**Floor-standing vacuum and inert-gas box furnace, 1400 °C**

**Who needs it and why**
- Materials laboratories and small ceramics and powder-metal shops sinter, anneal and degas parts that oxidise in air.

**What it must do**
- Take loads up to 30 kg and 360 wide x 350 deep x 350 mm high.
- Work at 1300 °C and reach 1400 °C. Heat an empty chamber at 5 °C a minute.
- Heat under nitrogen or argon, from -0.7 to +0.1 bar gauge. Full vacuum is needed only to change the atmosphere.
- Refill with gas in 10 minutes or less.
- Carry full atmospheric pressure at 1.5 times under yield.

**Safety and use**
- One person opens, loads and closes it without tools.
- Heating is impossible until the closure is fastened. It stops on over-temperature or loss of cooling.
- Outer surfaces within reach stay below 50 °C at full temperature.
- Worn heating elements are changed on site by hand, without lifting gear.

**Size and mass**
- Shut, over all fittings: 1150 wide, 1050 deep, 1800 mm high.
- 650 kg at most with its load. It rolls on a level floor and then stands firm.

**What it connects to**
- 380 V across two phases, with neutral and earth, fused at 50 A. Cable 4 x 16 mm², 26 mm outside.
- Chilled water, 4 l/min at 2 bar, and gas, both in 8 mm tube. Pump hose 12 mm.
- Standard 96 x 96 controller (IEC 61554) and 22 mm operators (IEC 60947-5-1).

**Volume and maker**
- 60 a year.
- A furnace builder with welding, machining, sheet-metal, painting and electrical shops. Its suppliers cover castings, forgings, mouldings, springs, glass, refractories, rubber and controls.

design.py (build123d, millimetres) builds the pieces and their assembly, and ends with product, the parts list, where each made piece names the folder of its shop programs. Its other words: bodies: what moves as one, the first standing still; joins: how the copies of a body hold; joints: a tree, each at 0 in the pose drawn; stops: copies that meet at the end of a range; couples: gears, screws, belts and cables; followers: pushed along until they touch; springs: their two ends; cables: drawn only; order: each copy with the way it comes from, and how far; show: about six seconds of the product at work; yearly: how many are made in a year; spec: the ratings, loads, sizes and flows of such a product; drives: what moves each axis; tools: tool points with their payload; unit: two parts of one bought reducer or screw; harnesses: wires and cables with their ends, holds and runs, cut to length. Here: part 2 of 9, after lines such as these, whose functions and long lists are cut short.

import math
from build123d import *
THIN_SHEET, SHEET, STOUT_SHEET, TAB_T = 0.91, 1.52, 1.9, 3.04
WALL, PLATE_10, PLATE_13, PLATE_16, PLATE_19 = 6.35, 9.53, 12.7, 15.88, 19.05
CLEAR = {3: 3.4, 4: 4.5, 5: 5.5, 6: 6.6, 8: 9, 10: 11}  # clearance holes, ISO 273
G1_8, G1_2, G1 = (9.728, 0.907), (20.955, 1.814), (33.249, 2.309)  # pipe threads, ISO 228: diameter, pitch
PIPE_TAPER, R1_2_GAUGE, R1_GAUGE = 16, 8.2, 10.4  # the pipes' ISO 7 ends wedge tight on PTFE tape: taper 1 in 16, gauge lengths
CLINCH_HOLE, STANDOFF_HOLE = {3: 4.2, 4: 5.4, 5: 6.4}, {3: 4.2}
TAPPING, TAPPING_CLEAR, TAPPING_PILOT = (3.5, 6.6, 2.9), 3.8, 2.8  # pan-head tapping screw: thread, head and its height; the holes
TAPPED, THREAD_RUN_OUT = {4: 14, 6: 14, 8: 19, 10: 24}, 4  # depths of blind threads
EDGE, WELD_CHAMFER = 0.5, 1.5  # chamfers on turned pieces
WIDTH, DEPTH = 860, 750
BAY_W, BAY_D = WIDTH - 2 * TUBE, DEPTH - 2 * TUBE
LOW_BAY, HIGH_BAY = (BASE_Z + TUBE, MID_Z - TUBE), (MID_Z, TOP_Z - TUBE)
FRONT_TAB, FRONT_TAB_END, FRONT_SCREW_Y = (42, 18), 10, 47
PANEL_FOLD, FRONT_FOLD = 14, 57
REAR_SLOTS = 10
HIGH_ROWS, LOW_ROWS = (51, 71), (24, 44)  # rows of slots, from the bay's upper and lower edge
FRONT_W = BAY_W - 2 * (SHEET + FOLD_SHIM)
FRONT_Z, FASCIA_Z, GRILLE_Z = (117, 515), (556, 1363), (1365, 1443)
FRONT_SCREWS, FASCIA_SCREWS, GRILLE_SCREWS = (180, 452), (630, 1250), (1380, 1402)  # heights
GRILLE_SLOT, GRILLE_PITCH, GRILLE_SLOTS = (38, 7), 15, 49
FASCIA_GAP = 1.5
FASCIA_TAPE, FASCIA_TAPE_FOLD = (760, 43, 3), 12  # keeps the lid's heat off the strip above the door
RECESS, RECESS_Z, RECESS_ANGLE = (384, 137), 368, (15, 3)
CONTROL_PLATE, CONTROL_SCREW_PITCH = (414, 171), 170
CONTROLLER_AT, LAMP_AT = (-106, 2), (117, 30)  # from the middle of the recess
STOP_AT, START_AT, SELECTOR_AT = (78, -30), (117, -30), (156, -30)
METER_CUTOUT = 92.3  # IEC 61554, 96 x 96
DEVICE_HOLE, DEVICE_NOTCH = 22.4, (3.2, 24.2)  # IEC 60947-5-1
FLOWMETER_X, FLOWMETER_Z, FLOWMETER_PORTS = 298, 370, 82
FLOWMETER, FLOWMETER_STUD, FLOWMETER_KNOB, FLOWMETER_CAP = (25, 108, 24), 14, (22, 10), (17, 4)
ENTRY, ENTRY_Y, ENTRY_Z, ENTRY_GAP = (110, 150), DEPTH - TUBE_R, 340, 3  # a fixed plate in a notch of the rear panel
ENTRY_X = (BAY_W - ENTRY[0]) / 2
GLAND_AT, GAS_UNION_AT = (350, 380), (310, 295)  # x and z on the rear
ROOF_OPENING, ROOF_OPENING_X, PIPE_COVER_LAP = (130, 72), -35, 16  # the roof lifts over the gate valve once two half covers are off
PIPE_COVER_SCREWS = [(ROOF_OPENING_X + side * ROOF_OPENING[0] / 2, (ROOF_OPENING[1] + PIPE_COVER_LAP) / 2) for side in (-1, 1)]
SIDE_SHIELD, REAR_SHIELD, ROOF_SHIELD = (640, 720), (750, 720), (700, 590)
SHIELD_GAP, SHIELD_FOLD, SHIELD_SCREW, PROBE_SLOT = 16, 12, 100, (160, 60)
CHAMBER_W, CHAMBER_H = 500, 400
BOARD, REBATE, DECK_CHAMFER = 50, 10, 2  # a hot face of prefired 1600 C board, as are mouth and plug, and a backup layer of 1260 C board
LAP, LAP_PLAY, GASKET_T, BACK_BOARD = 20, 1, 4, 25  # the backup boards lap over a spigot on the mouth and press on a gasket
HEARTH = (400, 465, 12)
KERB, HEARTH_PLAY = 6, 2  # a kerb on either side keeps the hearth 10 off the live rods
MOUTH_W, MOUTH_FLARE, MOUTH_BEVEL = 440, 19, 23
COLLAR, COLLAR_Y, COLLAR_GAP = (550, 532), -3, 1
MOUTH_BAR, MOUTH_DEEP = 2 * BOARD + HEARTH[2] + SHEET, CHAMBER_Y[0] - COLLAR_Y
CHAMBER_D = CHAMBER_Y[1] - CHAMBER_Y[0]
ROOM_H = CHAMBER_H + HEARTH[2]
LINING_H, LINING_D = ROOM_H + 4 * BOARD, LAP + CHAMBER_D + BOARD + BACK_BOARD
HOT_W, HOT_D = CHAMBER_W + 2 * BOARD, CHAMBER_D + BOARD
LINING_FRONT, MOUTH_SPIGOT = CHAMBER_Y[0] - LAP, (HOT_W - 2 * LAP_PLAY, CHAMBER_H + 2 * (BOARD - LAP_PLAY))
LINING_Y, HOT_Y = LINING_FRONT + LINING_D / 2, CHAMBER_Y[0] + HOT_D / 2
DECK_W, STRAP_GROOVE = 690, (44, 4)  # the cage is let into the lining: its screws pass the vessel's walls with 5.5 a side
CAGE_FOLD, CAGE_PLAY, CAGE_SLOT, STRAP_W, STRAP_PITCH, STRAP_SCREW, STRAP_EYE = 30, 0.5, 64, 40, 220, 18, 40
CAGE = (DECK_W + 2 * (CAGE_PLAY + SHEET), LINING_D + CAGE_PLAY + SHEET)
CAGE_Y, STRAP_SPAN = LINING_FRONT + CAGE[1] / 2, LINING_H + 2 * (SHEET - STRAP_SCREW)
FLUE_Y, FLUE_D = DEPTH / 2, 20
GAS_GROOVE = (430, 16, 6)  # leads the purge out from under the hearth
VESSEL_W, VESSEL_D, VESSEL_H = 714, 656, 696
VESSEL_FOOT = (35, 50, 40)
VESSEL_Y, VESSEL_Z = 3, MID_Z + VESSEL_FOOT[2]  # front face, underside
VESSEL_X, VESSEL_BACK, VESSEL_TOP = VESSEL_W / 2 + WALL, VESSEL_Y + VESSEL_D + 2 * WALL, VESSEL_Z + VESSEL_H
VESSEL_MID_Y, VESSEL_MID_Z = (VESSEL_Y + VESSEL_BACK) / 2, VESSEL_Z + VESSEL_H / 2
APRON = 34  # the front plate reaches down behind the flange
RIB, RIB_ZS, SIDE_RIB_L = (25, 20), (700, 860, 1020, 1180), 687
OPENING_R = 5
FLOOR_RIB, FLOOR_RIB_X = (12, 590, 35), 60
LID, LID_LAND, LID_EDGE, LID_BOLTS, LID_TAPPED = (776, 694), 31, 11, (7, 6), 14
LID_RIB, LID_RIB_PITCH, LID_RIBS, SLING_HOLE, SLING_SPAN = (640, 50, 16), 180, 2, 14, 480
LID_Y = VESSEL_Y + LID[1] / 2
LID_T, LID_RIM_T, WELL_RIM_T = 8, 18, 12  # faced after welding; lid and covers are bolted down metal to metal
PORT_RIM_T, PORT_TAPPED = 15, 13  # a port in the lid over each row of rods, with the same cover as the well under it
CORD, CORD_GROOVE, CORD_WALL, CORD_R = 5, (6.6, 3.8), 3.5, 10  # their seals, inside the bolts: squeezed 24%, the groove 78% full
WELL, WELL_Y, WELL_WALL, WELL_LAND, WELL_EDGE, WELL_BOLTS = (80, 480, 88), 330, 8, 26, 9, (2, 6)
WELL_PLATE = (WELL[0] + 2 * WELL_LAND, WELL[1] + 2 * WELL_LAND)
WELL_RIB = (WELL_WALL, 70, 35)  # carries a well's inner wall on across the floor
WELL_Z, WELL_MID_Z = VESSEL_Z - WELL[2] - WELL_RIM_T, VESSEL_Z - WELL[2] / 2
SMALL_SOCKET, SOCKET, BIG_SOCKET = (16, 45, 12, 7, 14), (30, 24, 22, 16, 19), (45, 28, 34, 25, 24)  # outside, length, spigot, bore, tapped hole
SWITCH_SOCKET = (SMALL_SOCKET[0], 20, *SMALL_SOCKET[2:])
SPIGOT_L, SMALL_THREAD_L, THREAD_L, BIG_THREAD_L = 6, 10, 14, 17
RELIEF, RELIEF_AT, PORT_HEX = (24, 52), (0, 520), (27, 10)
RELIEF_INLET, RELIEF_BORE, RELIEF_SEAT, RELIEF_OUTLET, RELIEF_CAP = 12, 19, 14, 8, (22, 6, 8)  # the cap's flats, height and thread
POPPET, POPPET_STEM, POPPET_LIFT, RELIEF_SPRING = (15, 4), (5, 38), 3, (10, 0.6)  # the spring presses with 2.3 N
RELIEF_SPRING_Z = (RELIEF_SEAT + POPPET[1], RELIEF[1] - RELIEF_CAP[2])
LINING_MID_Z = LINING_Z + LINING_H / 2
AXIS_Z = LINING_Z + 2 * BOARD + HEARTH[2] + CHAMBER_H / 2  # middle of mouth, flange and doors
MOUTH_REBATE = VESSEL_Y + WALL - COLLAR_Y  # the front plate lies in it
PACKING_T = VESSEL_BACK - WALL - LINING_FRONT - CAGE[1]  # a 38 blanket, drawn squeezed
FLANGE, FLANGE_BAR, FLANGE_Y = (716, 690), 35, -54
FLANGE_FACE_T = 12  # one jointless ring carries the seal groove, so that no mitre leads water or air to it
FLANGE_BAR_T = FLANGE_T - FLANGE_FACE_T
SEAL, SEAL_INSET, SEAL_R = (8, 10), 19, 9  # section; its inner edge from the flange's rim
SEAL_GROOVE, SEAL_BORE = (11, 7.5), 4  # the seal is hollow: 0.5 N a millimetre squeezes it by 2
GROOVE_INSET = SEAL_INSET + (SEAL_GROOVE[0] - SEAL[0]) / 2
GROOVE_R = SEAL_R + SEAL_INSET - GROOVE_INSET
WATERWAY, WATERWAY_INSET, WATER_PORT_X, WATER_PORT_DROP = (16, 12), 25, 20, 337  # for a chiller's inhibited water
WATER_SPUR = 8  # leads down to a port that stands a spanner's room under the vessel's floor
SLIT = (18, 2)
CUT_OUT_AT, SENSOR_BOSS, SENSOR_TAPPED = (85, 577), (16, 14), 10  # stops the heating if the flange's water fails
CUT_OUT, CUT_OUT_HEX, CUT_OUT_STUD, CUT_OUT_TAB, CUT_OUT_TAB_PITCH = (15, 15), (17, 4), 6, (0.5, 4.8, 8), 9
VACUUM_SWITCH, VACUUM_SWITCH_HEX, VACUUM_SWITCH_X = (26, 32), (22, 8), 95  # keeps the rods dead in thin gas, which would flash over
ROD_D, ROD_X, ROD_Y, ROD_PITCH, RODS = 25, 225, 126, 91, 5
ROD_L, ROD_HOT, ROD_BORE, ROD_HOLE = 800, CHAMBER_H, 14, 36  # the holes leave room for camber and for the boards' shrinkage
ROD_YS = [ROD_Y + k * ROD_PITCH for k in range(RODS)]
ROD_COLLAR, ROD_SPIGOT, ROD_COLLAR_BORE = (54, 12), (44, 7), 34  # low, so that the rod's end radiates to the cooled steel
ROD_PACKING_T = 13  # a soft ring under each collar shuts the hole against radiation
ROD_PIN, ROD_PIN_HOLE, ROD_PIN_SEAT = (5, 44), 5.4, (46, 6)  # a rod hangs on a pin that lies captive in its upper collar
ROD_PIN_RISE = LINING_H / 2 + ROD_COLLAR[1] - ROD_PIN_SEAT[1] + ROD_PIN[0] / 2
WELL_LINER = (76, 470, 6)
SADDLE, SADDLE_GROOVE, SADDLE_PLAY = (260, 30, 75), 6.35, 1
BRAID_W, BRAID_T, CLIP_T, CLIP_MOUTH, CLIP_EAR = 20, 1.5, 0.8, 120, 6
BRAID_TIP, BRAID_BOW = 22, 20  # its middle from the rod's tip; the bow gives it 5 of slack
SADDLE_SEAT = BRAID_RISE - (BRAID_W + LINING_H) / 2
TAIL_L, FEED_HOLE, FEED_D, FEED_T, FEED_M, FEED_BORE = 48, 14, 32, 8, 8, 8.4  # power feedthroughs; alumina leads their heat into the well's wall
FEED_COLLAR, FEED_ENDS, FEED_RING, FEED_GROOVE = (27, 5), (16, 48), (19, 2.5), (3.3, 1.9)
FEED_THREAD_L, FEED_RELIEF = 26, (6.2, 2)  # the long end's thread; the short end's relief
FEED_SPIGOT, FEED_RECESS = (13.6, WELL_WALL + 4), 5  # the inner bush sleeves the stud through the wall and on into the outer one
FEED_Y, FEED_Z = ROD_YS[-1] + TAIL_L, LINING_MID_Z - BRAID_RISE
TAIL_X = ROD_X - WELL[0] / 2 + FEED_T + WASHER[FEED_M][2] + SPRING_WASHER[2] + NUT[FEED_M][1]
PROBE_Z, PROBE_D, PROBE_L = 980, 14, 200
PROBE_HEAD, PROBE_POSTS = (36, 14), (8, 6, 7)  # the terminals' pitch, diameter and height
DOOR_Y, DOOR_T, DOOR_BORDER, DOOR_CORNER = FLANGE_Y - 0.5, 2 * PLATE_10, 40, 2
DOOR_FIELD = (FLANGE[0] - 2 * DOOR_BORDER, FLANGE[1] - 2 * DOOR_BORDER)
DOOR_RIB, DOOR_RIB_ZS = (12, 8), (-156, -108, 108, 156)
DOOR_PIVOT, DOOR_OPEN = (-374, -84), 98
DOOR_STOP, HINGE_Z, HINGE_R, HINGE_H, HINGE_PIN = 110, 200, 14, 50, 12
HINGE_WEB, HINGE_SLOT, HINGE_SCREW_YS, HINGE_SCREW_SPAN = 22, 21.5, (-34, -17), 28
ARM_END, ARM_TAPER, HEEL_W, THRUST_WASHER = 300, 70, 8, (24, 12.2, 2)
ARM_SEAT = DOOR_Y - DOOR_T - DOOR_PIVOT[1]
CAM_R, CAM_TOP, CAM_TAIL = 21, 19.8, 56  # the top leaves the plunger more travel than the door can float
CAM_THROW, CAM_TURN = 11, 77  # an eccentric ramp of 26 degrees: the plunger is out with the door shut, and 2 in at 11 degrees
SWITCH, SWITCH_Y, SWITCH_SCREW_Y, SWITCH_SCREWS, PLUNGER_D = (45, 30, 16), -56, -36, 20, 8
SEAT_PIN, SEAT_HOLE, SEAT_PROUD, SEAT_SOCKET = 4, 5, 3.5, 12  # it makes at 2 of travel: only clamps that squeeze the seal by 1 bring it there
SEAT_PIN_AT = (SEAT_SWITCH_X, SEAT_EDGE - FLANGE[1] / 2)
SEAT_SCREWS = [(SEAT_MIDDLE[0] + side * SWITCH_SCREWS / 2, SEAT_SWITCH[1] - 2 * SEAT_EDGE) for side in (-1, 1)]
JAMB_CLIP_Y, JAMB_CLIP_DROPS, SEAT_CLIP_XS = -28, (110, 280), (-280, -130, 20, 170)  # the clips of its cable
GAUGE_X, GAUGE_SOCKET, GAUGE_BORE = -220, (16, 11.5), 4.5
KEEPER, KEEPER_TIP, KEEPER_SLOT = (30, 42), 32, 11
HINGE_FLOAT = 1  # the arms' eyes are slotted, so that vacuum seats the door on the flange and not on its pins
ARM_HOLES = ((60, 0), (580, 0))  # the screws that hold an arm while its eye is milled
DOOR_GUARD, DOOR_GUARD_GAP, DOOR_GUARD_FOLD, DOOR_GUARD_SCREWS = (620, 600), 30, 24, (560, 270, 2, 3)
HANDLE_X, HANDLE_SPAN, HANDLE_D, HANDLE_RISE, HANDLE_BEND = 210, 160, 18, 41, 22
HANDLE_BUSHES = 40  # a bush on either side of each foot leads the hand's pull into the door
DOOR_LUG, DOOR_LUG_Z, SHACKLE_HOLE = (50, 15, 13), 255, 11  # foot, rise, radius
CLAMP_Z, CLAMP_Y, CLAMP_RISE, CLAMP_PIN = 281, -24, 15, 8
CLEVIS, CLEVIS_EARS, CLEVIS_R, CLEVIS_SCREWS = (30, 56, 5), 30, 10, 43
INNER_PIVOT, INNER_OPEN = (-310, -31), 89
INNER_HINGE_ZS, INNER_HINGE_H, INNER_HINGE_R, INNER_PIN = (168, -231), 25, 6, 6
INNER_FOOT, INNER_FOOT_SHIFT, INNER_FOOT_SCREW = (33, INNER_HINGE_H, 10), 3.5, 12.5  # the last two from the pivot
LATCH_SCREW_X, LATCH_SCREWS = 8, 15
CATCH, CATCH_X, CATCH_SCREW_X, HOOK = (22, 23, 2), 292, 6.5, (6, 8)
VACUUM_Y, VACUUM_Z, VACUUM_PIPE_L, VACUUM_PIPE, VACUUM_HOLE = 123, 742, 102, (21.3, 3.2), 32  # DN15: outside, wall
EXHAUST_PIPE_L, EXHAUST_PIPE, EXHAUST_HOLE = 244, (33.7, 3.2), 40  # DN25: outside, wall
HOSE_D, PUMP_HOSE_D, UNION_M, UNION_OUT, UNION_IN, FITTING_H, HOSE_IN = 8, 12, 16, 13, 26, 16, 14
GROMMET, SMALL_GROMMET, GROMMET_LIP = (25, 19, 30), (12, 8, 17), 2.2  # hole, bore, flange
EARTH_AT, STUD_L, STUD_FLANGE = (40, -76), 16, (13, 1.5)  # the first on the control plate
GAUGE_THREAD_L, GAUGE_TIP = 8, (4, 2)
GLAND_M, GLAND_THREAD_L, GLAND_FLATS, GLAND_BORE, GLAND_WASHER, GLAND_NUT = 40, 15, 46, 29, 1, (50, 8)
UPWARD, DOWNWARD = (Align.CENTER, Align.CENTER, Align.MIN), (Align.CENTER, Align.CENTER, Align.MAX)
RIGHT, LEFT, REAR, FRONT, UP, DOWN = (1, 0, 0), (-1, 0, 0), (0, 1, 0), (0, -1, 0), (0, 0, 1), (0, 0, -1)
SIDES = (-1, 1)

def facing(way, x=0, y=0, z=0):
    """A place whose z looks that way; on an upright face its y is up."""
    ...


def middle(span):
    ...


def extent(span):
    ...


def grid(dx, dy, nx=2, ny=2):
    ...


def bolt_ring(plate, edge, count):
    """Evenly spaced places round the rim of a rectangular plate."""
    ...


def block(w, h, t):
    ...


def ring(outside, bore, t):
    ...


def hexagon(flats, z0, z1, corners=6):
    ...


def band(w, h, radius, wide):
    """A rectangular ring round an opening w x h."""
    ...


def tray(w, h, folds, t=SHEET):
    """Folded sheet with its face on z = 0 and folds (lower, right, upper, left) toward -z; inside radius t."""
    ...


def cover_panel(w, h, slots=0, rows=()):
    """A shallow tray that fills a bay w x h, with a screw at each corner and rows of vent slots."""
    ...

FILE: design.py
def make_lower_rear_panel():
    with BuildPart() as panel:
        add(cover_panel(BAY_W, extent(LOW_BAY), REAR_SLOTS, LOW_ROWS))
        with BuildSketch():  # open to the edge, so that the panel comes away from cable and gas line
            with Locations((-BAY_W / 2, ENTRY_Z - middle(LOW_BAY))):
                RectangleRounded(2 * (ENTRY[0] + ENTRY_GAP), ENTRY[1] + 2 * ENTRY_GAP, OPENING_R)
        extrude(amount=-PANEL_FOLD, mode=Mode.SUBTRACT)
    return panel.part


def make_entry_plate():  # keeps cable and gas line in place when the rear panel comes off
    with BuildPart() as plate:
        with BuildSketch():
            RectangleRounded(*ENTRY, 3)
            for (x, z), d in ((GLAND_AT, GLAND_M), (GAS_UNION_AT, UNION_M)):
                with Locations((ENTRY_X - x, z - ENTRY_Z)):
                    Circle(d / 2 + 0.25, mode=Mode.SUBTRACT)
        extrude(amount=-TAB_T)
    return plate.part


def make_roof():
    with BuildPart() as roof:
        add(cover_panel(BAY_W, BAY_D))
        with BuildSketch(Pos(0, FLUE_Y - DEPTH / 2)):
            with Locations((ROOF_OPENING_X, 0)):
                RectangleRounded(*ROOF_OPENING, OPENING_R)
            with Locations(*[(x, side * y) for x, y in PIPE_COVER_SCREWS for side in SIDES]):
                Circle(CLINCH_HOLE[4] / 2)
        extrude(amount=-SHEET, mode=Mode.SUBTRACT)
    return roof.part


def make_pipe_cover():  # one of two halves; left bright, so that it takes up little of the lid's heat
    with BuildPart() as cover:
        with BuildSketch():
            with Locations((ROOF_OPENING_X, EDGE)):
                RectangleRounded(ROOF_OPENING[0] + 2 * PIPE_COVER_LAP, ROOF_OPENING[1] / 2 + PIPE_COVER_LAP, 2, align=(Align.CENTER, Align.MIN))
            Circle(EXHAUST_HOLE / 2, mode=Mode.SUBTRACT)
            with Locations(*PIPE_COVER_SCREWS):
                Circle(CLEAR[4] / 2, mode=Mode.SUBTRACT)
        extrude(amount=SHEET / 2, both=True)
    return cover.part


def shield_screws(size):
    return grid(size[0] - 2 * SHIELD_SCREW, size[1] - 2 * SHIELD_SCREW)


def heat_shield(size):
    """Its face looks at the vessel; the two folds make a flue of the gap to the panel."""
    with BuildPart() as shield:
        add(tray(*size, (0, SHIELD_FOLD, 0, SHIELD_FOLD), THIN_SHEET))
        with Locations(*shield_screws(size)):
            Hole(CLEAR[5] / 2)
    return shield.part


def make_left_shield():
    return heat_shield(SIDE_SHIELD)


def make_right_shield():
    with BuildPart() as shield:
        add(heat_shield(SIDE_SHIELD))
        with Locations((DEPTH / 2 - VACUUM_Y, VACUUM_Z - middle(HIGH_BAY))):
            Hole(VACUUM_HOLE / 2)
    return shield.part


def make_rear_shield():
    with BuildPart() as shield:
        add(heat_shield(REAR_SHIELD))
        with BuildSketch():  # room for the thermocouple's terminals and cables
            with Locations((0, PROBE_Z - middle(HIGH_BAY) + extent(PROBE_SLOT) / 2)):
                SlotOverall(*PROBE_SLOT, rotation=90)
        extrude(amount=-THIN_SHEET, mode=Mode.SUBTRACT)
    return shield.part


def make_roof_shield():
    with BuildPart() as shield:
        add(heat_shield(ROOF_SHIELD))
        with BuildSketch(Pos(-ROOF_OPENING_X, FLUE_Y - DEPTH / 2)):
            RectangleRounded(*ROOF_OPENING, OPENING_R)
        extrude(amount=-THIN_SHEET, mode=Mode.SUBTRACT)
    return shield.part


def front_tray(span, screws, lower_fold=PANEL_FOLD):
    """A front panel, whose deep side folds carry clinch nuts behind the posts."""
    with BuildPart() as panel:
        add(tray(FRONT_W, extent(span), (lower_fold, FRONT_FOLD, PANEL_FOLD, FRONT_FOLD)))
        with Locations(*[facing(RIGHT, 0, z - middle(span), -FRONT_SCREW_Y) for z in screws]):
            Hole(CLINCH_HOLE[5] / 2)
    return panel.part


def make_grille():
    with BuildPart() as grille:
        add(front_tray(GRILLE_Z, GRILLE_SCREWS))
        with BuildSketch():
            with GridLocations(GRILLE_PITCH, 0, GRILLE_SLOTS, 1):
                SlotOverall(*GRILLE_SLOT, rotation=90)
        extrude(amount=-SHEET, mode=Mode.SUBTRACT)
    return grille.part


def make_fascia():
    with BuildPart() as fascia:
        add(front_tray(FASCIA_Z, FASCIA_SCREWS, lower_fold=0))
        with BuildSketch():
            with Locations((0, AXIS_Z - middle(FASCIA_Z))):
                RectangleRounded(FLANGE[0] + 2 * FASCIA_GAP, FLANGE[1] + 2 * FASCIA_GAP, FASCIA_GAP)
                with Locations((DOOR_PIVOT[0], 0)):
                    Circle(SMALL_GROMMET[0] / 2)  # door switch cable
        extrude(amount=-SHEET, mode=Mode.SUBTRACT)
    return fascia.part


def make_fascia_tape():
    wide, high, thick = FASCIA_TAPE
    return tray(wide, high, (0, 0, FASCIA_TAPE_FOLD, 0), thick)


def make_front_panel():
    with BuildPart() as panel:
        add(front_tray(FRONT_Z, FRONT_SCREWS))
        with BuildSketch():
            with Locations((0, RECESS_Z - middle(FRONT_Z))):
                Rectangle(*RECESS)
            with Locations((FLOWMETER_X, FLOWMETER_Z - middle(FRONT_Z))):
                with GridLocations(0, FLOWMETER_PORTS, 1, 2):
                    Circle(FLOWMETER_STUD / 2 + 0.25)
        extrude(amount=-SHEET, mode=Mode.SUBTRACT)
    return panel.part


CONTROL_SCREW_EDGE = sum(RECESS_ANGLE) / 2
CONTROL_SCREWS = grid(CONTROL_SCREW_PITCH, RECESS[1] + 2 * CONTROL_SCREW_EDGE, 3, 2)


def recess_angle(length):
    """Mitred angle along x: one leg is the wall of the recess, the other takes the control plate."""
    leg, t = RECESS_ANGLE
    with BuildPart() as angle:
        with BuildSketch(Plane.YZ):
            Polygon((0, 0), (leg, 0), (leg, t), (t, t), (t, leg), (0, leg), align=None)
        extrude(amount=length / 2 + leg, both=True)
        for side in SIDES:
            split(bisect_by=Plane((side * length / 2, 0, 0), z_dir=(-side, 1, 0)))
    return angle.part


def make_recess_rail():
    with BuildPart() as rail:
        add(recess_angle(RECESS[0]))
        with Locations((0, CONTROL_SCREW_EDGE)):
            with GridLocations(CONTROL_SCREW_PITCH, 0, 3, 1):
                Hole(3 / 2)  # M3
    return rail.part


def make_recess_stile():
    return recess_angle(RECESS[1])


def make_control_plate():
    with BuildPart() as plate:
        with BuildSketch():
            RectangleRounded(*CONTROL_PLATE, 3)
            with Locations(*CONTROL_SCREWS):
                Circle(CLEAR[3] / 2, mode=Mode.SUBTRACT)
            with Locations(EARTH_AT):
                Circle(6 / 2, mode=Mode.SUBTRACT)  # earth stud, behind the recess rail
            with Locations(CONTROLLER_AT):
                Rectangle(METER_CUTOUT, METER_CUTOUT, mode=Mode.SUBTRACT)
            with Locations(LAMP_AT, STOP_AT, START_AT, SELECTOR_AT):
                Circle(DEVICE_HOLE / 2, mode=Mode.SUBTRACT)
                Rectangle(DEVICE_NOTCH[0], DEVICE_NOTCH[1] - DEVICE_HOLE / 2, align=(Align.CENTER, Align.MIN), mode=Mode.SUBTRACT)
        extrude(amount=-STOUT_SHEET)
    return plate.part


# ---------------------------------------------------------------- vessel


def socket(size, thread):
    """A weld socket, located in its plate by the spigot below z = 0."""
    outside, length, spigot, bore, tapped = size
    with BuildPart() as boss:
        Cylinder(outside / 2, length, align=UPWARD)
        Cylinder(spigot / 2 - 0.1, SPIGOT_L, align=DOWNWARD)
        chamfer(boss.edges().group_by(Axis.Z)[-1] + boss.edges().group_by(Axis.Z)[0], EDGE)
        Hole(bore / 2)
        with Locations((0, 0, length)):
            Hole(thread[0] / 2, tapped)
    return boss.part


def make_small_socket():  # G1/8
    return socket(SMALL_SOCKET, G1_8)


def make_switch_socket():  # G1/8
    return socket(SWITCH_SOCKET, G1_8)


def make_socket():  # G1/2
    return socket(SOCKET, G1_2)


def make_big_socket():  # G1
    return socket(BIG_SOCKET, G1)


def make_sensor_boss():
    with BuildPart() as boss:
        Cylinder(SENSOR_BOSS[0] / 2, SENSOR_BOSS[1], align=UPWARD)
        Hole(4 / 2, SENSOR_TAPPED)  # M4
    return boss.part


def threaded_pipe(pipe, length, thread, threaded, tapered):
    (outside, wall), (d, pitch) = pipe, thread
    with BuildPart() as nipple:
        with Locations(facing(DOWN, z=tapered), facing(UP, z=length - tapered)):
            Cone(d / 2, (d - tapered / PIPE_TAPER) / 2, tapered, align=UPWARD)
        with Locations((0, 0, length / 2)):
            Cylinder(d / 2, length - 2 * tapered)
            Cylinder(outside / 2, length - 2 * threaded)
        chamfer(nipple.edges().group_by(Axis.Z)[0] + nipple.edges().group_by(Axis.Z)[-1], round(0.5 * pitch, 1))
        Hole(outside / 2 - wall)
    return nipple.part


def make_vacuum_pipe():  # R1/2 at both ends
    return threaded_pipe(VACUUM_PIPE, VACUUM_PIPE_L, G1_2, THREAD_L + THREAD_RUN_OUT, R1_2_GAUGE)


def make_exhaust_pipe():  # R1 at both ends
    return threaded_pipe(EXHAUST_PIPE, EXHAUST_PIPE_L, G1, BIG_THREAD_L + THREAD_RUN_OUT, R1_GAUGE)


INNER_FEET = [(INNER_PIVOT[0] + INNER_FOOT_SCREW, z) for z in INNER_HINGE_ZS]
CATCH_SCREWS = [(CATCH_X + CATCH_SCREW_X, side * LATCH_SCREWS / 2) for side in SIDES]


def make_front_plate():  # its origin lies on the chamber's axis
    w, h = COLLAR[0] + 2 * COLLAR_GAP, COLLAR[1] + 2 * COLLAR_GAP
    with BuildPart() as plate:
        with BuildSketch():
            with Locations((0, VESSEL_MID_Z - APRON / 2 - AXIS_Z)):
                Rectangle(2 * VESSEL_X, VESSEL_H + APRON)
            Rectangle(w, h, mode=Mode.SUBTRACT)
            for i, j in grid(1, 1, 3, 3):  # expansion slits
                if i or j:
                    with Locations((i * w / 2, j * h / 2)):
                        SlotOverall(2 * SLIT[0], SLIT[1], rotation=math.degrees(math.atan2(j, i)), mode=Mode.SUBTRACT)
        extrude(amount=WALL)
        with Locations(*[(side * WATER_PORT_X, -WATER_PORT_DROP) for side in SIDES]):
            Hole(SMALL_SOCKET[2] / 2)
        with Locations(*INNER_FEET):
            Hole(6 / 2)  # M6
        with Locations(*CATCH_SCREWS):
            Hole(3 / 2)  # M3
    return plate.part


def make_back_plate():
    with BuildPart() as plate:
        Box(2 * VESSEL_X, VESSEL_H, WALL, align=UPWARD)
        with Locations((0, PROBE_Z - VESSEL_MID_Z)):
            Hole(SOCKET[2] / 2)
    return plate.part


def make_left_plate():
    return block(VESSEL_D, VESSEL_H, WALL)


def make_right_plate():
    with BuildPart() as plate:
        add(make_left_plate())
        with Locations((VACUUM_Y - VESSEL_MID_Y, VACUUM_Z - VESSEL_MID_Z)):
            Hole(SOCKET[2] / 2)
    return plate.part


def make_floor_plate():
    with BuildPart() as plate:
        with BuildSketch():
            Rectangle(VESSEL_W, VESSEL_D)
            with Locations(*[(side * ROD_X, WELL_Y - VESSEL_MID_Y) for side in SIDES]):
                RectangleRounded(*WELL[:2], OPENING_R, mode=Mode.SUBTRACT)
            with Locations((0, FLUE_Y - VESSEL_MID_Y), (VACUUM_SWITCH_X, ROD_Y - VESSEL_MID_Y)):
                Circle(SMALL_SOCKET[2] / 2, mode=Mode.SUBTRACT)
        extrude(amount=WALL)
    return plate.part


def make_side_rib():
    return block(SIDE_RIB_L, RIB[1], RIB[0])


def make_rear_rib():
    return block(2 * VESSEL_X, RIB[1], RIB[0])


def make_floor_rib():
    return block(*FLOOR_RIB)


def make_vessel_foot():
    with BuildPart() as foot:
        Box(*VESSEL_FOOT, align=UPWARD)
        Hole(10 / 2, TAPPED[10])  # M10
    return foot.part


def bolted_plate(size, edge, count, hole, t):
    with BuildPart() as plate:
        with BuildSketch():
            RectangleRounded(*size, OPENING_R)
            with Locations(*bolt_ring(size, edge, count)):
                Circle(hole / 2, mode=Mode.SUBTRACT)
        extrude(amount=t)
    return plate.part


def open_frame(size, land, t):
    with BuildPart() as frame:
        with BuildSketch():
            RectangleRounded(*size, OPENING_R)
            RectangleRounded(size[0] - 2 * land, size[1] - 2 * land, OPENING_R, mode=Mode.SUBTRACT)
        extrude(amount=t)
    return frame.part


def cord_line(size, land, out=0):
    """Width, height and corner radius of the line that runs that far outside a seal groove's inner wall."""
    inset = land - CORD_WALL - out
    return size[0] - 2 * inset, size[1] - 2 * inset, CORD_R + out


def grooved_rim(size, land, t):
    with BuildPart() as rim:
        add(open_frame(size, land, t))
        with BuildSketch(Plane.XY.offset(t)):
            add(band(*cord_line(size, land), CORD_GROOVE[0]))
        extrude(amount=-CORD_GROOVE[1], mode=Mode.SUBTRACT)
    return rim.part


def cord_seal(size, land):
    """Lies on the groove's floor; z = 0 is the rim's face."""
    (w, h, r), z = cord_line(size, land, CORD_GROOVE[0] / 2), CORD / 2 - CORD_GROOVE[1]
    with BuildSketch(Plane.XY.offset(z)) as course:
        RectangleRounded(w, h, r)
    with BuildPart() as seal:
        with BuildSketch(Plane(facing(REAR, w / 2, 0, z))):
            Circle(CORD / 2)
        sweep(path=course.sketch.wire())
    return seal.part


def make_lid_rim():
    with BuildPart() as rim:
        add(grooved_rim(LID, LID_LAND, LID_RIM_T))
        with Locations(*[(x, y, LID_RIM_T) for x, y in bolt_ring(LID, LID_EDGE, LID_BOLTS)]):
            Hole(8 / 2, LID_TAPPED)  # M8, blind; they take eye bolts on washers to lift the vessel
    return rim.part


def make_lid_seal():
    return cord_seal(LID, LID_LAND)


def lid_plate(t):
    """What stands below z = 0 is faced off the welded lid."""
    with BuildPart() as lid:
        with Locations((0, 0, LID_T - t)):
            add(bolted_plate(LID, LID_EDGE, LID_BOLTS, CLEAR[8], t))
        with BuildSketch(Pos(0, -LID_Y, LID_T)):
            with Locations((0, FLUE_Y)):
                Circle(BIG_SOCKET[2] / 2)
            with Locations(RELIEF_AT):
                Circle(SOCKET[2] / 2)
            with Locations(*[(side * ROD_X, WELL_Y) for side in SIDES]):
                RectangleRounded(*WELL[:2], OPENING_R)
        extrude(amount=-t, mode=Mode.SUBTRACT)
    return lid.part


def make_lid():
    return lid_plate(LID_T)


def make_port_rim():  # the rods are changed through it, with the lid left on
    with BuildPart() as rim:
        add(grooved_rim(WELL_PLATE, WELL_LAND, PORT_RIM_T))
        with Locations(*[(x, y, PORT_RIM_T) for x, y in bolt_ring(WELL_PLATE, WELL_EDGE, WELL_BOLTS)]):
            Hole(6 / 2, PORT_TAPPED)  # M6, blind
    return rim.part


def make_lid_rib():
    with BuildPart() as rib:
        Box(*LID_RIB)
        with GridLocations(SLING_SPAN, 0, 2, 1):
            Hole(SLING_HOLE / 2)
    return rib.part


def make_well_side():
    return block(WELL[1] + 2 * WELL_WALL, WELL[2], WELL_WALL)


def make_well_feed_side():
    with BuildPart() as side:
        add(make_well_side())
        with Locations((FEED_Y - WELL_Y, FEED_Z - WELL_MID_Z)):
            Hole(FEED_HOLE / 2)
    return side.part


def make_well_end():
    return block(WELL[0], WELL[2], WELL_WALL)


def make_well_rib():
    return block(*WELL_RIB)


def make_well_rim():
    with BuildPart() as rim:
        add(grooved_rim(WELL_PLATE, WELL_LAND, WELL_RIM_T))
        with Locations(*bolt_ring(WELL_PLATE, WELL_EDGE, WELL_BOLTS)):
            Hole(6 / 2)  # M6
    return rim.part


def make_well_seal():
    return cord_seal(WELL_PLATE, WELL_LAND)


def make_well_cover():
    return bolted_plate(WELL_PLATE, WELL_EDGE, WELL_BOLTS, CLEAR[6], WALL)


def make_well_liner():  # lies on the cover and catches the lower half of a broken rod clear of the steel
    return block(*WELL_LINER)


def flange_ring(t):
    with BuildPart() as face:
        with BuildSketch():
            Rectangle(*FLANGE)
            Rectangle(FLANGE[0] - 2 * FLANGE_BAR, FLANGE[1] - 2 * FLANGE_BAR, mode=Mode.SUBTRACT)
        extrude(amount=t)
    return face.part


def make_flange_face():  # seam welded to the four bars inside and out, and ground flush
    with BuildPart() as face:
        add(flange_ring(FLANGE_FACE_T))
        with BuildSketch(Plane.XY.offset(FLANGE_FACE_T)):
            add(band(FLANGE[0] - 2 * GROOVE_INSET, FLANGE[1] - 2 * GROOVE_INSET, GROOVE_R, SEAL_GROOVE[0]))
        extrude(amount=-SEAL_GROOVE[1], mode=Mode.SUBTRACT)
    return face.part


def flange_bar(length, across, tapped=(), dam=False):
    """A mitred bar with its rim on y = 0 and the waterway behind; tapped: (size, along, product y)."""
    with BuildPart() as bar:
        with BuildSketch():
            Trapezoid(length, FLANGE_BAR, 45, align=(Align.CENTER, Align.MIN))
        extrude(amount=FLANGE_BAR_T)
        with BuildSketch():  # waterway
            with Locations((0, across / 2)):
                add(band(length - 2 * WATERWAY_INSET, across - 2 * WATERWAY_INSET, SEAL_R, WATERWAY[0]))
            if dam:
                with Locations((0, WATERWAY_INSET - WATERWAY[0] / 2)):
                    Rectangle(2 * WATER_PORT_X, FLANGE_BAR, mode=Mode.SUBTRACT)
                    with GridLocations(2 * WATER_PORT_X, 0, 2, 1):
                        Circle(WATERWAY[0] / 2)
                spur = (across / 2 - WATER_PORT_DROP, WATERWAY_INSET - WATERWAY[0] / 2)
                with Locations(*[(side * WATER_PORT_X, middle(spur)) for side in SIDES]):
                    SlotCenterToCenter(extent(spur), WATER_SPUR, rotation=90)
        extrude(amount=WATERWAY[1], mode=Mode.SUBTRACT)
        for size, along, y in tapped:
            with Locations(facing(FRONT, along, 0, VESSEL_Y - y)):
                Hole(size / 2, TAPPED[size])
    return bar.part


def make_flange_head():
    return flange_bar(*FLANGE)


def make_flange_sill():
    return flange_bar(*FLANGE, dam=True)


HINGE_SCREWS = [(y, side * HINGE_SCREW_SPAN / 2) for y in HINGE_SCREW_YS for side in SIDES]
HINGE_JAMB_HOLES = [(8, side * HINGE_Z + z, y) for side in SIDES for y, z in HINGE_SCREWS] + [(4, side * SWITCH_SCREWS / 2, SWITCH_SCREW_Y) for side in SIDES]
HINGE_JAMB_HOLES += [(6, drop, JAMB_CLIP_Y) for drop in JAMB_CLIP_DROPS]
CLAMP_JAMB_HOLES = [(6, a + b, CLAMP_Y) for a, b in grid(2 * CLAMP_Z, CLEVIS_SCREWS)]


def make_flange_hinge_jamb():
    return flange_bar(*FLANGE[::-1], HINGE_JAMB_HOLES)


def make_flange_clamp_jamb():
    return flange_bar(*FLANGE[::-1], CLAMP_JAMB_HOLES)


def make_door_seal():
    w, h, crown = FLANGE[0] - 2 * SEAL_INSET, FLANGE[1] - 2 * SEAL_INSET, SEAL[1] - SEAL[0] / 2
    with BuildSketch(Plane.XY.offset(crown)) as course:
        RectangleRounded(w + SEAL[0], h + SEAL[0], SEAL_R + SEAL[0] / 2)
    with BuildPart() as seal:
        extrude(band(w, h, SEAL_R, SEAL[0]), amount=SEAL[1])
        fillet(seal.edges().group_by(Axis.Z)[-1], SEAL[0] / 2 - 0.2)
        with BuildSketch(Plane(facing(REAR, (w + SEAL[0]) / 2, 0, crown))):
            Circle(SEAL_BORE / 2)
        sweep(path=course.sketch.wire(), mode=Mode.SUBTRACT)
    return seal.part


# ---------------------------------------------------------------- lining

RODS_AT = [(side * ROD_X, y) for side in SIDES for y in ROD_YS]


def pierced_board(w, d, y0):
    """A level board behind the mouth, with holes for the rods and the gas."""
    with BuildPart() as board:
        with BuildSketch():
            Rectangle(w, d)
            with Locations(*[(x, y - y0) for x, y in RODS_AT]):
                Circle(ROD_HOLE / 2, mode=Mode.SUBTRACT)
            with Locations((0, FLUE_Y - y0)):
                Circle(FLUE_D / 2, mode=Mode.SUBTRACT)
        extrude(amount=BOARD)
    return board.part


def make_backup_deck():  # under the floor and over the roof
    with BuildPart() as board:
        add(pierced_board(DECK_W, LINING_D, LINING_Y))
        chamfer(board.faces().sort_by(Axis.Z)[-1].outer_wire().edges(), DECK_CHAMFER)  # clears the tray's bends
        with Locations(*[(x, y - LINING_Y, BOARD) for x, y in RODS_AT]):
            Hole(ROD_SPIGOT[0] / 2, ROD_SPIGOT[1] + ROD_PACKING_T)
    return board.part


def make_backup_side():
    with BuildPart() as board:
        Box(LINING_D, LINING_H - 2 * BOARD, BOARD, align=UPWARD)
        with Locations(*[(x, 0, BOARD) for x, _ in grid(STRAP_PITCH, 0, 3, 1)]):
            Box(STRAP_GROOVE[0], LINING_H, STRAP_GROOVE[1], align=DOWNWARD, mode=Mode.SUBTRACT)
    return board.part


def probed_board(w, h, t=BOARD):
    with BuildPart() as board:
        Box(w, h, t, align=UPWARD)
        with Locations((0, PROBE_Z - LINING_MID_Z)):
            Hole(SOCKET[3] / 2)
    return board.part


def make_backup_back():
    return probed_board(HOT_W, LINING_H - 2 * BOARD, BACK_BOARD)


def make_back_packing():  # slid down between two slip sheets; it presses the lining on to the mouth
    return probed_board(DECK_W, LINING_H + 2 * SHEET, PACKING_T)

def make_chamber_roof():  # its hot face lies on z = 0
    with BuildPart() as board:
        add(pierced_board(HOT_W, HOT_D, HOT_Y))
        with BuildSketch():  # rebate for the three walls
            Rectangle(HOT_W, HOT_D)
            with Locations((0, -BOARD / 2)):
                Rectangle(CHAMBER_W, CHAMBER_D, mode=Mode.SUBTRACT)
        extrude(amount=REBATE, mode=Mode.SUBTRACT)
    return board.part


def make_chamber_floor():
    with BuildPart() as board:
        add(make_chamber_roof())
        with BuildSketch():  # kerbs
            with Locations((0, -BOARD / 2)):
                Rectangle(CHAMBER_W, CHAMBER_D)
                Rectangle(HEARTH[0] + 2 * HEARTH_PLAY, CHAMBER_D, mode=Mode.SUBTRACT)
            with Locations(*[(x, y - HOT_Y) for x, y in RODS_AT]):
                Circle(ROD_HOLE / 2, mode=Mode.SUBTRACT)
        extrude(amount=KERB, dir=DOWN)
        with Locations((0, -(HOT_D + LAP) / 2, BOARD)):
            Box(HOT_W, LAP, HEARTH[2], align=DOWNWARD)  # a lip under the mouth's spigot
        with BuildSketch(Plane.XY.offset(-KERB)):
            with Locations((0, FLUE_Y - HOT_Y)):
                SlotOverall(*GAS_GROOVE[:2])
        extrude(amount=KERB + GAS_GROOVE[2], mode=Mode.SUBTRACT)
    return board.part


def make_chamber_side():
    return block(HOT_D, ROOM_H + 2 * REBATE, BOARD)


def make_chamber_back():
    return probed_board(CHAMBER_W, ROOM_H + 2 * REBATE)


MOUTH_SECTION = ((0, 0), (MOUTH_BAR, 0), (MOUTH_BAR, MOUTH_DEEP), (MOUTH_FLARE, MOUTH_DEEP), (0, MOUTH_DEEP - MOUTH_BEVEL))


def mouth_bar(clear, collar, collar_l, spigot, spigot_l):
    """A mitred bar of the mouth along x, with its hot face on y = 0 and its back on z = 0; the collar is what stands through the front plate."""
    with BuildPart() as bar:
        with BuildSketch(Plane.YZ):
            Polygon(*MOUTH_SECTION, align=None)
        extrude(amount=clear / 2 + MOUTH_BAR, both=True)
        with BuildSketch(Plane.XY.offset(MOUTH_DEEP)):  # rebate
            Rectangle(clear + 2 * MOUTH_BAR, 2 * MOUTH_BAR)
            Rectangle(collar_l, 2 * collar, mode=Mode.SUBTRACT)
        extrude(amount=-MOUTH_REBATE, mode=Mode.SUBTRACT)
        with BuildSketch():  # the spigot that enters the lining
            Rectangle(clear + 2 * MOUTH_BAR, 2 * MOUTH_BAR)
            Rectangle(spigot_l, 2 * spigot, mode=Mode.SUBTRACT)
        extrude(amount=LAP + GASKET_T, mode=Mode.SUBTRACT)
        for side in SIDES:  # four cemented bars keep the mouth's corners square
            split(bisect_by=Plane((side * clear / 2, 0, 0), z_dir=(-side, 1, 0)))
    return bar.part


MOUTH_RAIL = (MOUTH_W, (COLLAR[1] - CHAMBER_H) / 2, COLLAR[0], (MOUTH_SPIGOT[1] - CHAMBER_H) / 2, MOUTH_SPIGOT[0])
MOUTH_JAMB = (CHAMBER_H, (COLLAR[0] - MOUTH_W) / 2, COLLAR[1], (MOUTH_SPIGOT[0] - MOUTH_W) / 2, MOUTH_SPIGOT[1])


def make_mouth_rail():
    return mouth_bar(*MOUTH_RAIL)


def make_mouth_jamb():
    return mouth_bar(*MOUTH_JAMB)


def make_mouth_gasket():  # drawn squeezed
    with BuildPart() as gasket:
        with BuildSketch():
            Rectangle(MOUTH_W + 2 * MOUTH_BAR, CHAMBER_H + 2 * MOUTH_BAR)
            Rectangle(*MOUTH_SPIGOT, mode=Mode.SUBTRACT)
        extrude(amount=GASKET_T)
    return gasket.part


def make_hearth():
    return block(*HEARTH)


def make_cage_tray():
    with BuildPart() as cage:
        add(tray(*CAGE, (0, CAGE_FOLD, CAGE_FOLD, CAGE_FOLD)))
        with BuildSketch():
            with Locations(*[(side * ROD_X, middle((ROD_YS[0], ROD_YS[-1])) - CAGE_Y) for side in SIDES]):
                SlotCenterToCenter((RODS - 1) * ROD_PITCH, CAGE_SLOT, rotation=90)
            with Locations((0, FLUE_Y - CAGE_Y)):
                Circle(FLUE_D / 2)
            with Locations((0, ROD_Y - CAGE_Y)):  # above for the saddle, below for the vacuum switch's port
                Rectangle(SADDLE[0] + 2 * SADDLE_PLAY, SADDLE[1] + 2 * SADDLE_PLAY)
        extrude(amount=-SHEET, mode=Mode.SUBTRACT)
        with Locations(*[facing(RIGHT, 0, y, -STRAP_SCREW) for _, y in grid(0, STRAP_PITCH, 1, 3)]):
            Hole(TAPPING_PILOT / 2)
    return cage.part


def make_cage_strap():
    with BuildPart() as strap:
        with BuildSketch():
            with Locations((0, STRAP_EYE / 2)):
                RectangleRounded(STRAP_W, STRAP_SPAN + 2 * (CAGE_FOLD - STRAP_SCREW) + STRAP_EYE, 3)
            with Locations((0, STRAP_SPAN / 2 + STRAP_EYE)):
                Circle(SHACKLE_HOLE / 2, mode=Mode.SUBTRACT)  # for the hooks that lower the lining into the vessel
            with GridLocations(0, STRAP_SPAN, 1, 2):
                Circle(TAPPING_CLEAR / 2, mode=Mode.SUBTRACT)
        extrude(amount=SHEET)
    return strap.part


# ---------------------------------------------------------------- heaters


def make_heating_rod():  # the hot zone
    with BuildPart() as rod:
        Cylinder(ROD_D / 2, ROD_HOT)
        Hole(ROD_BORE / 2)
    return rod.part


def make_cold_end():  # siliconised to a low resistance, its tip sprayed with nickel
    with BuildPart() as cold_end:
        add(ring(ROD_D, ROD_BORE, (ROD_L - ROD_HOT) / 2))
        with Locations(facing(RIGHT, z=ROD_PIN_RISE - ROD_HOT / 2 - (ROD_PIN_HOLE - ROD_PIN[0]) / 2)):
            Hole(ROD_PIN_HOLE / 2)
    return cold_end.part


def make_rod_pin():
    with BuildPart() as pin:
        Cylinder(ROD_PIN[0] / 2, ROD_PIN[1])
    return pin.part


def make_rod_collar():
    with BuildPart() as collar:
        Cylinder(ROD_COLLAR[0] / 2, ROD_COLLAR[1], align=UPWARD)
        Cylinder(ROD_SPIGOT[0] / 2 - 0.15, ROD_SPIGOT[1], align=DOWNWARD)
        Hole(ROD_COLLAR_BORE / 2)
        chamfer(collar.edges().group_by(Axis.Z)[-1] + collar.edges().group_by(Axis.Z)[0], EDGE)
        with Locations((0, 0, ROD_COLLAR[1])):
            Hole(ROD_PIN_SEAT[0] / 2, ROD_PIN_SEAT[1])
    return collar.part


def make_rod_packing():
    return ring(ROD_SPIGOT[0], ROD_D, ROD_PACKING_T)


def make_braid_saddle():  # carries the cross braid clear of the cage
    with BuildPart() as saddle:
        Box(*SADDLE, align=UPWARD)
        with Locations((0, 0, SADDLE_SEAT)):
            Box(SADDLE[0], SADDLE_GROOVE, BRAID_W, align=UPWARD, mode=Mode.SUBTRACT)
    return saddle.part


def braid_link(span):
    """Wound round the ends of two rods that lie along x, with a slack bow beside each; nickel, as the ends run at 270 to 380 C."""
    course = [(-span / 2, 0), ((ROD_PITCH - span) / 2, BRAID_BOW)]
    if span > 2 * ROD_PITCH:
        course += [(ROD_PITCH - span / 2, 0), (span / 2 - ROD_PITCH, 0), ((span - ROD_PITCH) / 2, BRAID_BOW)]
    with BuildPart() as braid:
        with BuildSketch():
            with BuildLine():
                FilletPolyline(*course, (span / 2, 0), radius=ROD_D)
                offset(amount=BRAID_T / 2)
            make_face()
            with GridLocations(span, 0, 2, 1):
                Circle(ROD_D / 2 + BRAID_T)
                Circle(ROD_D / 2, mode=Mode.SUBTRACT)
        extrude(amount=BRAID_W / 2, both=True)
    return braid.part


def make_rod_braid():
    return braid_link(ROD_PITCH)


def make_cross_braid():
    return braid_link(2 * ROD_X)


def make_feed_braid():  # from a rod to its feedthrough
    jog, r = TAIL_X - ROD_X + BRAID_T / 2, ROD_D / 2 + BRAID_T
    run = ((0, 0), (0, r + 4), (jog, TAIL_L - BRAID_W / 2), (jog, TAIL_L + BRAID_W / 2))
    with BuildPart() as braid:
        with BuildSketch():
            with BuildLine():
                FilletPolyline(*run, radius=2 * BRAID_T)
                offset(amount=BRAID_T / 2)
            make_face()
            Circle(r)
            Circle(ROD_D / 2, mode=Mode.SUBTRACT)
        extrude(amount=BRAID_W / 2, both=True)
        with Locations(facing(RIGHT, jog, TAIL_L)):
            Hole(CLEAR[FEED_M] / 2)
    return braid.part


def make_rod_clip():  # open toward +x
    r = ROD_D / 2 + BRAID_T
    with BuildPart() as clip:
        Cylinder(r + CLIP_T, BRAID_W)
        Hole(r)
        Cylinder(2 * r, BRAID_W, CLIP_MOUTH, (0, 0, -CLIP_MOUTH / 2), (Align.NONE, Align.NONE, Align.CENTER), Mode.SUBTRACT)
        with PolarLocations(r + CLIP_EAR / 2, 2, -CLIP_MOUTH / 2, CLIP_MOUTH, endpoint=True):
            Box(CLIP_EAR, CLIP_T, BRAID_W)  # ears for the pliers
    return clip.part


def make_feed_stud():  # M8 at both ends
    (short, long), (flats, t) = FEED_ENDS, FEED_COLLAR
    with BuildPart() as stud:
        with BuildSketch():
            RegularPolygon(flats / 2, 6, major_radius=False)
        extrude(amount=t)
        with Locations((0, 0, -long)):
            Cylinder(FEED_M / 2, long + t + short, align=UPWARD)
        chamfer(stud.edges().group_by(Axis.Z)[-1] + stud.edges().group_by(Axis.Z)[0], 1)
        with Locations((0, 0, t)):
            add(ring(FEED_M, *FEED_RELIEF), mode=Mode.SUBTRACT)
    return stud.part


def feed_disc(stock=0):
    """An O-ring groove in each face; stock: what is left on them for grinding."""
    with BuildPart() as disc:
        with Locations((0, 0, -stock)):
            add(ring(FEED_D, FEED_BORE, FEED_T + 2 * stock))
            Cylinder(FEED_HOLE / 2, FEED_RECESS + stock, align=UPWARD, mode=Mode.SUBTRACT)
        with Locations((0, 0, -stock), (0, 0, FEED_T - FEED_GROOVE[1])):
            add(ring(FEED_RING[0] + 2 * FEED_GROOVE[0], FEED_RING[0], FEED_GROOVE[1] + stock), mode=Mode.SUBTRACT)
    return disc.part


def make_feed_insulator():
    return feed_disc()


def make_feed_washer():
    with BuildPart() as bush:
        Cylinder(FEED_D / 2, FEED_T, align=UPWARD)
        Cylinder(FEED_SPIGOT[0] / 2, FEED_SPIGOT[1], align=DOWNWARD)
        chamfer(bush.edges().group_by(Axis.Z)[0] + bush.edges().group_by(Axis.Z)[-1], EDGE)
        Hole(FEED_BORE / 2)
    return bush.part


def make_feed_ring():
    with BuildPart() as seal:
        Torus(sum(FEED_RING) / 2, FEED_RING[1] / 2)
    return seal.part


def make_thermocouple_sheath():
    with BuildPart() as sheath:
        with Locations((0, 0, -THREAD_L)):
            Cylinder(PROBE_D / 2, PROBE_L - THREAD_L, align=DOWNWARD)
        fillet(sheath.edges().group_by(Axis.Z)[0], PROBE_D / 2 - 1)
    return sheath.part


def make_thermocouple_head():  # G1/2 gland and terminal head
    with BuildPart() as head:
        Cylinder(G1_2[0] / 2, THREAD_L, align=DOWNWARD)
        add(hexagon(PORT_HEX[0], 0, PORT_HEX[1]))
        with Locations((0, 0, PORT_HEX[1])):
            Cylinder(PROBE_HEAD[0] / 2, PROBE_HEAD[1], align=UPWARD)
        with Locations((0, 0, PORT_HEX[1] + PROBE_HEAD[1])):
            with GridLocations(PROBE_POSTS[0], 0, 4, 1):
                Cylinder(PROBE_POSTS[1] / 2, PROBE_POSTS[2], align=UPWARD)
    return head.part


def make_cut_out():
    with BuildPart() as switch:
        Cylinder(4 / 2, CUT_OUT_STUD, align=DOWNWARD)  # M4
        add(hexagon(CUT_OUT_HEX[0], 0, CUT_OUT_HEX[1]))
        Cylinder(CUT_OUT[0] / 2, CUT_OUT[1], align=UPWARD)
        with Locations(*[(side * CUT_OUT_TAB_PITCH / 2, 0, CUT_OUT[1]) for side in SIDES]):
            Box(*CUT_OUT_TAB, align=UPWARD)
    return switch.part


def make_vacuum_switch():  # G1/8
    with BuildPart() as switch:
        Cylinder(G1_8[0] / 2, GAUGE_THREAD_L, align=DOWNWARD)
        Hole(GAUGE_TIP[1] / 2)
        add(hexagon(VACUUM_SWITCH_HEX[0], 0, VACUUM_SWITCH_HEX[1]))
        with Locations((0, 0, VACUUM_SWITCH[1])):
            Cylinder(VACUUM_SWITCH[0] / 2, VACUUM_SWITCH[1] - VACUUM_SWITCH_HEX[1], align=DOWNWARD)
            with GridLocations(CUT_OUT_TAB_PITCH, 0, 2, 1):
                Box(*CUT_OUT_TAB, align=UPWARD)
    return switch.part


def make_relief_valve():  # G1/2
    with BuildPart() as valve:
        Cylinder(G1_2[0] / 2, THREAD_L, align=DOWNWARD)
        add(hexagon(PORT_HEX[0], 0, PORT_HEX[1]))
        Cylinder(RELIEF[0] / 2, RELIEF[1], align=UPWARD)
        Hole(RELIEF_INLET / 2)
        with Locations((0, 0, RELIEF[1])):
            Hole(RELIEF_BORE / 2, RELIEF[1] - RELIEF_SEAT)
        with Locations(facing(RIGHT, 0, 0, RELIEF_SEAT + 0.75 * RELIEF_OUTLET)):
            Hole(RELIEF_OUTLET / 2)
    return valve.part


def make_relief_poppet():
    with BuildPart() as poppet:
        Cylinder(POPPET[0] / 2, POPPET[1], align=UPWARD)
        Cylinder(POPPET_STEM[0] / 2, POPPET_STEM[1], align=UPWARD)
    return poppet.part


def make_relief_cap():  # guides the poppet's stem and ends its lift
    flats, tall, threaded = RELIEF_CAP
    with BuildPart() as cap:
        add(hexagon(flats, 0, tall))
        Cylinder(RELIEF_BORE / 2, threaded, align=DOWNWARD)
        with Locations(facing(DOWN, z=-threaded)):
            Hole(POPPET_STEM[0] / 2 + 0.05, RELIEF_SEAT + POPPET_STEM[1] + POPPET_LIFT - RELIEF_SPRING_Z[1])
    return cap.part


def make_relief_spring():
    outside, wire = RELIEF_SPRING
    return ring(outside, outside - 2 * wire, extent(RELIEF_SPRING_Z))


# ---------------------------------------------------------------- outer door


def border_ring(t):
    """Its back lies on the door plate; what stands below z = 0 is faced off the welded door."""
    with BuildPart() as border:
        with BuildSketch(Plane.XY.offset(PLATE_10)):
            RectangleRounded(*FLANGE, DOOR_CORNER)
            RectangleRounded(*DOOR_FIELD, DOOR_CORNER, mode=Mode.SUBTRACT)
        extrude(amount=-t)
    return border.part


def make_door_border():
    with BuildPart() as border:
        add(border_ring(PLATE_10))
        with Locations(facing(REAR, GAUGE_X, FLANGE[1] / 2, PLATE_10 / 2)):
            Hole(GAUGE_BORE / 2, DOOR_BORDER)  # to the gauge
        with Locations(SEAT_PIN_AT):
            Hole(SEAT_HOLE / 2)
    return border.part


def make_door_plate():
    with BuildPart() as plate:
        with BuildSketch():
            RectangleRounded(*FLANGE, DOOR_CORNER)
        extrude(amount=PLATE_10)
        with Locations(SEAT_PIN_AT):  # over the border, whose inner seam is the tight one
            Hole(SEAT_HOLE / 2)
            with Locations(*SEAT_SCREWS):
                Hole(4 / 2)  # M4
    return plate.part


def make_door_rib():
    return block(DOOR_FIELD[0] - 1, *DOOR_RIB)


def make_keeper():
    with BuildPart() as keeper:
        with BuildSketch():
            Polygon((0, -KEEPER[1] / 2), (KEEPER[0], -KEEPER_TIP / 2), (KEEPER[0], KEEPER_TIP / 2), (0, KEEPER[1] / 2), align=None)
            with Locations((CLAMP_RISE + KEEPER[0] / 2, 0)):
                SlotCenterToCenter(KEEPER[0], KEEPER_SLOT, mode=Mode.SUBTRACT)
        extrude(amount=PLATE_19)
        fillet(keeper.edges().filter_by(Axis.Z).group_by(Axis.X)[-1], 3)
    return keeper.part


def make_door_arm():  # its origin is the hinge's axis
    end = ARM_END - DOOR_PIVOT[0]
    with BuildPart() as arm:
        with BuildSketch():
            Polygon((0, -HINGE_R), (end - ARM_TAPER, -HINGE_R), (end, 0), (end, ARM_SEAT), (0, ARM_SEAT), align=None)
            Circle(HINGE_R)
            with Locations(Rot(0, 0, DOOR_STOP) * Pos(-HINGE_R, 0)):
                Rectangle(HEEL_W, HINGE_WEB, align=Align.MIN)  # the heel stops on the bracket's web
            with Locations((0, -HINGE_FLOAT / 2)):
                SlotCenterToCenter(HINGE_FLOAT, HINGE_PIN, rotation=90, mode=Mode.SUBTRACT)
        extrude(amount=PLATE_19)
        with Locations(*ARM_HOLES):
            Hole(CLEAR[6] / 2)
    return arm.part


def make_door_cam():  # its origin is the hinge's axis
    with BuildPart() as cam:
        with BuildSketch():
            Circle(CAM_TOP)
            with Locations(Rot(0, 0, -CAM_TURN) * Pos(0, -CAM_THROW)):
                Circle(CAM_R, mode=Mode.INTERSECT)
            Polygon((0, CAM_THROW - CAM_R), (CAM_TAIL, 0), (CAM_TAIL, ARM_SEAT), (0, ARM_SEAT), align=None)
        extrude(amount=PLATE_10 / 2, both=True)
    return cam.part


def make_door_lug():  # takes a shackle when the door is hung
    foot, rise, r = DOOR_LUG
    with BuildPart() as eye:
        with BuildSketch() as outline:
            Rectangle(foot, rise - r / 2, align=(Align.CENTER, Align.MIN))
            Rectangle(2 * r, rise, align=(Align.CENTER, Align.MIN))
            fillet(outline.vertices().group_by(Axis.Y)[1], r / 3)
            with Locations((0, rise)):
                Circle(r)
                Circle(SHACKLE_HOLE / 2, mode=Mode.SUBTRACT)
        extrude(amount=WALL / 2, both=True)
    return eye.part


GUARD_FIXINGS = grid(*DOOR_GUARD_SCREWS) + [(HANDLE_X + x, y) for x, y in grid(HANDLE_BUSHES, HANDLE_SPAN)]
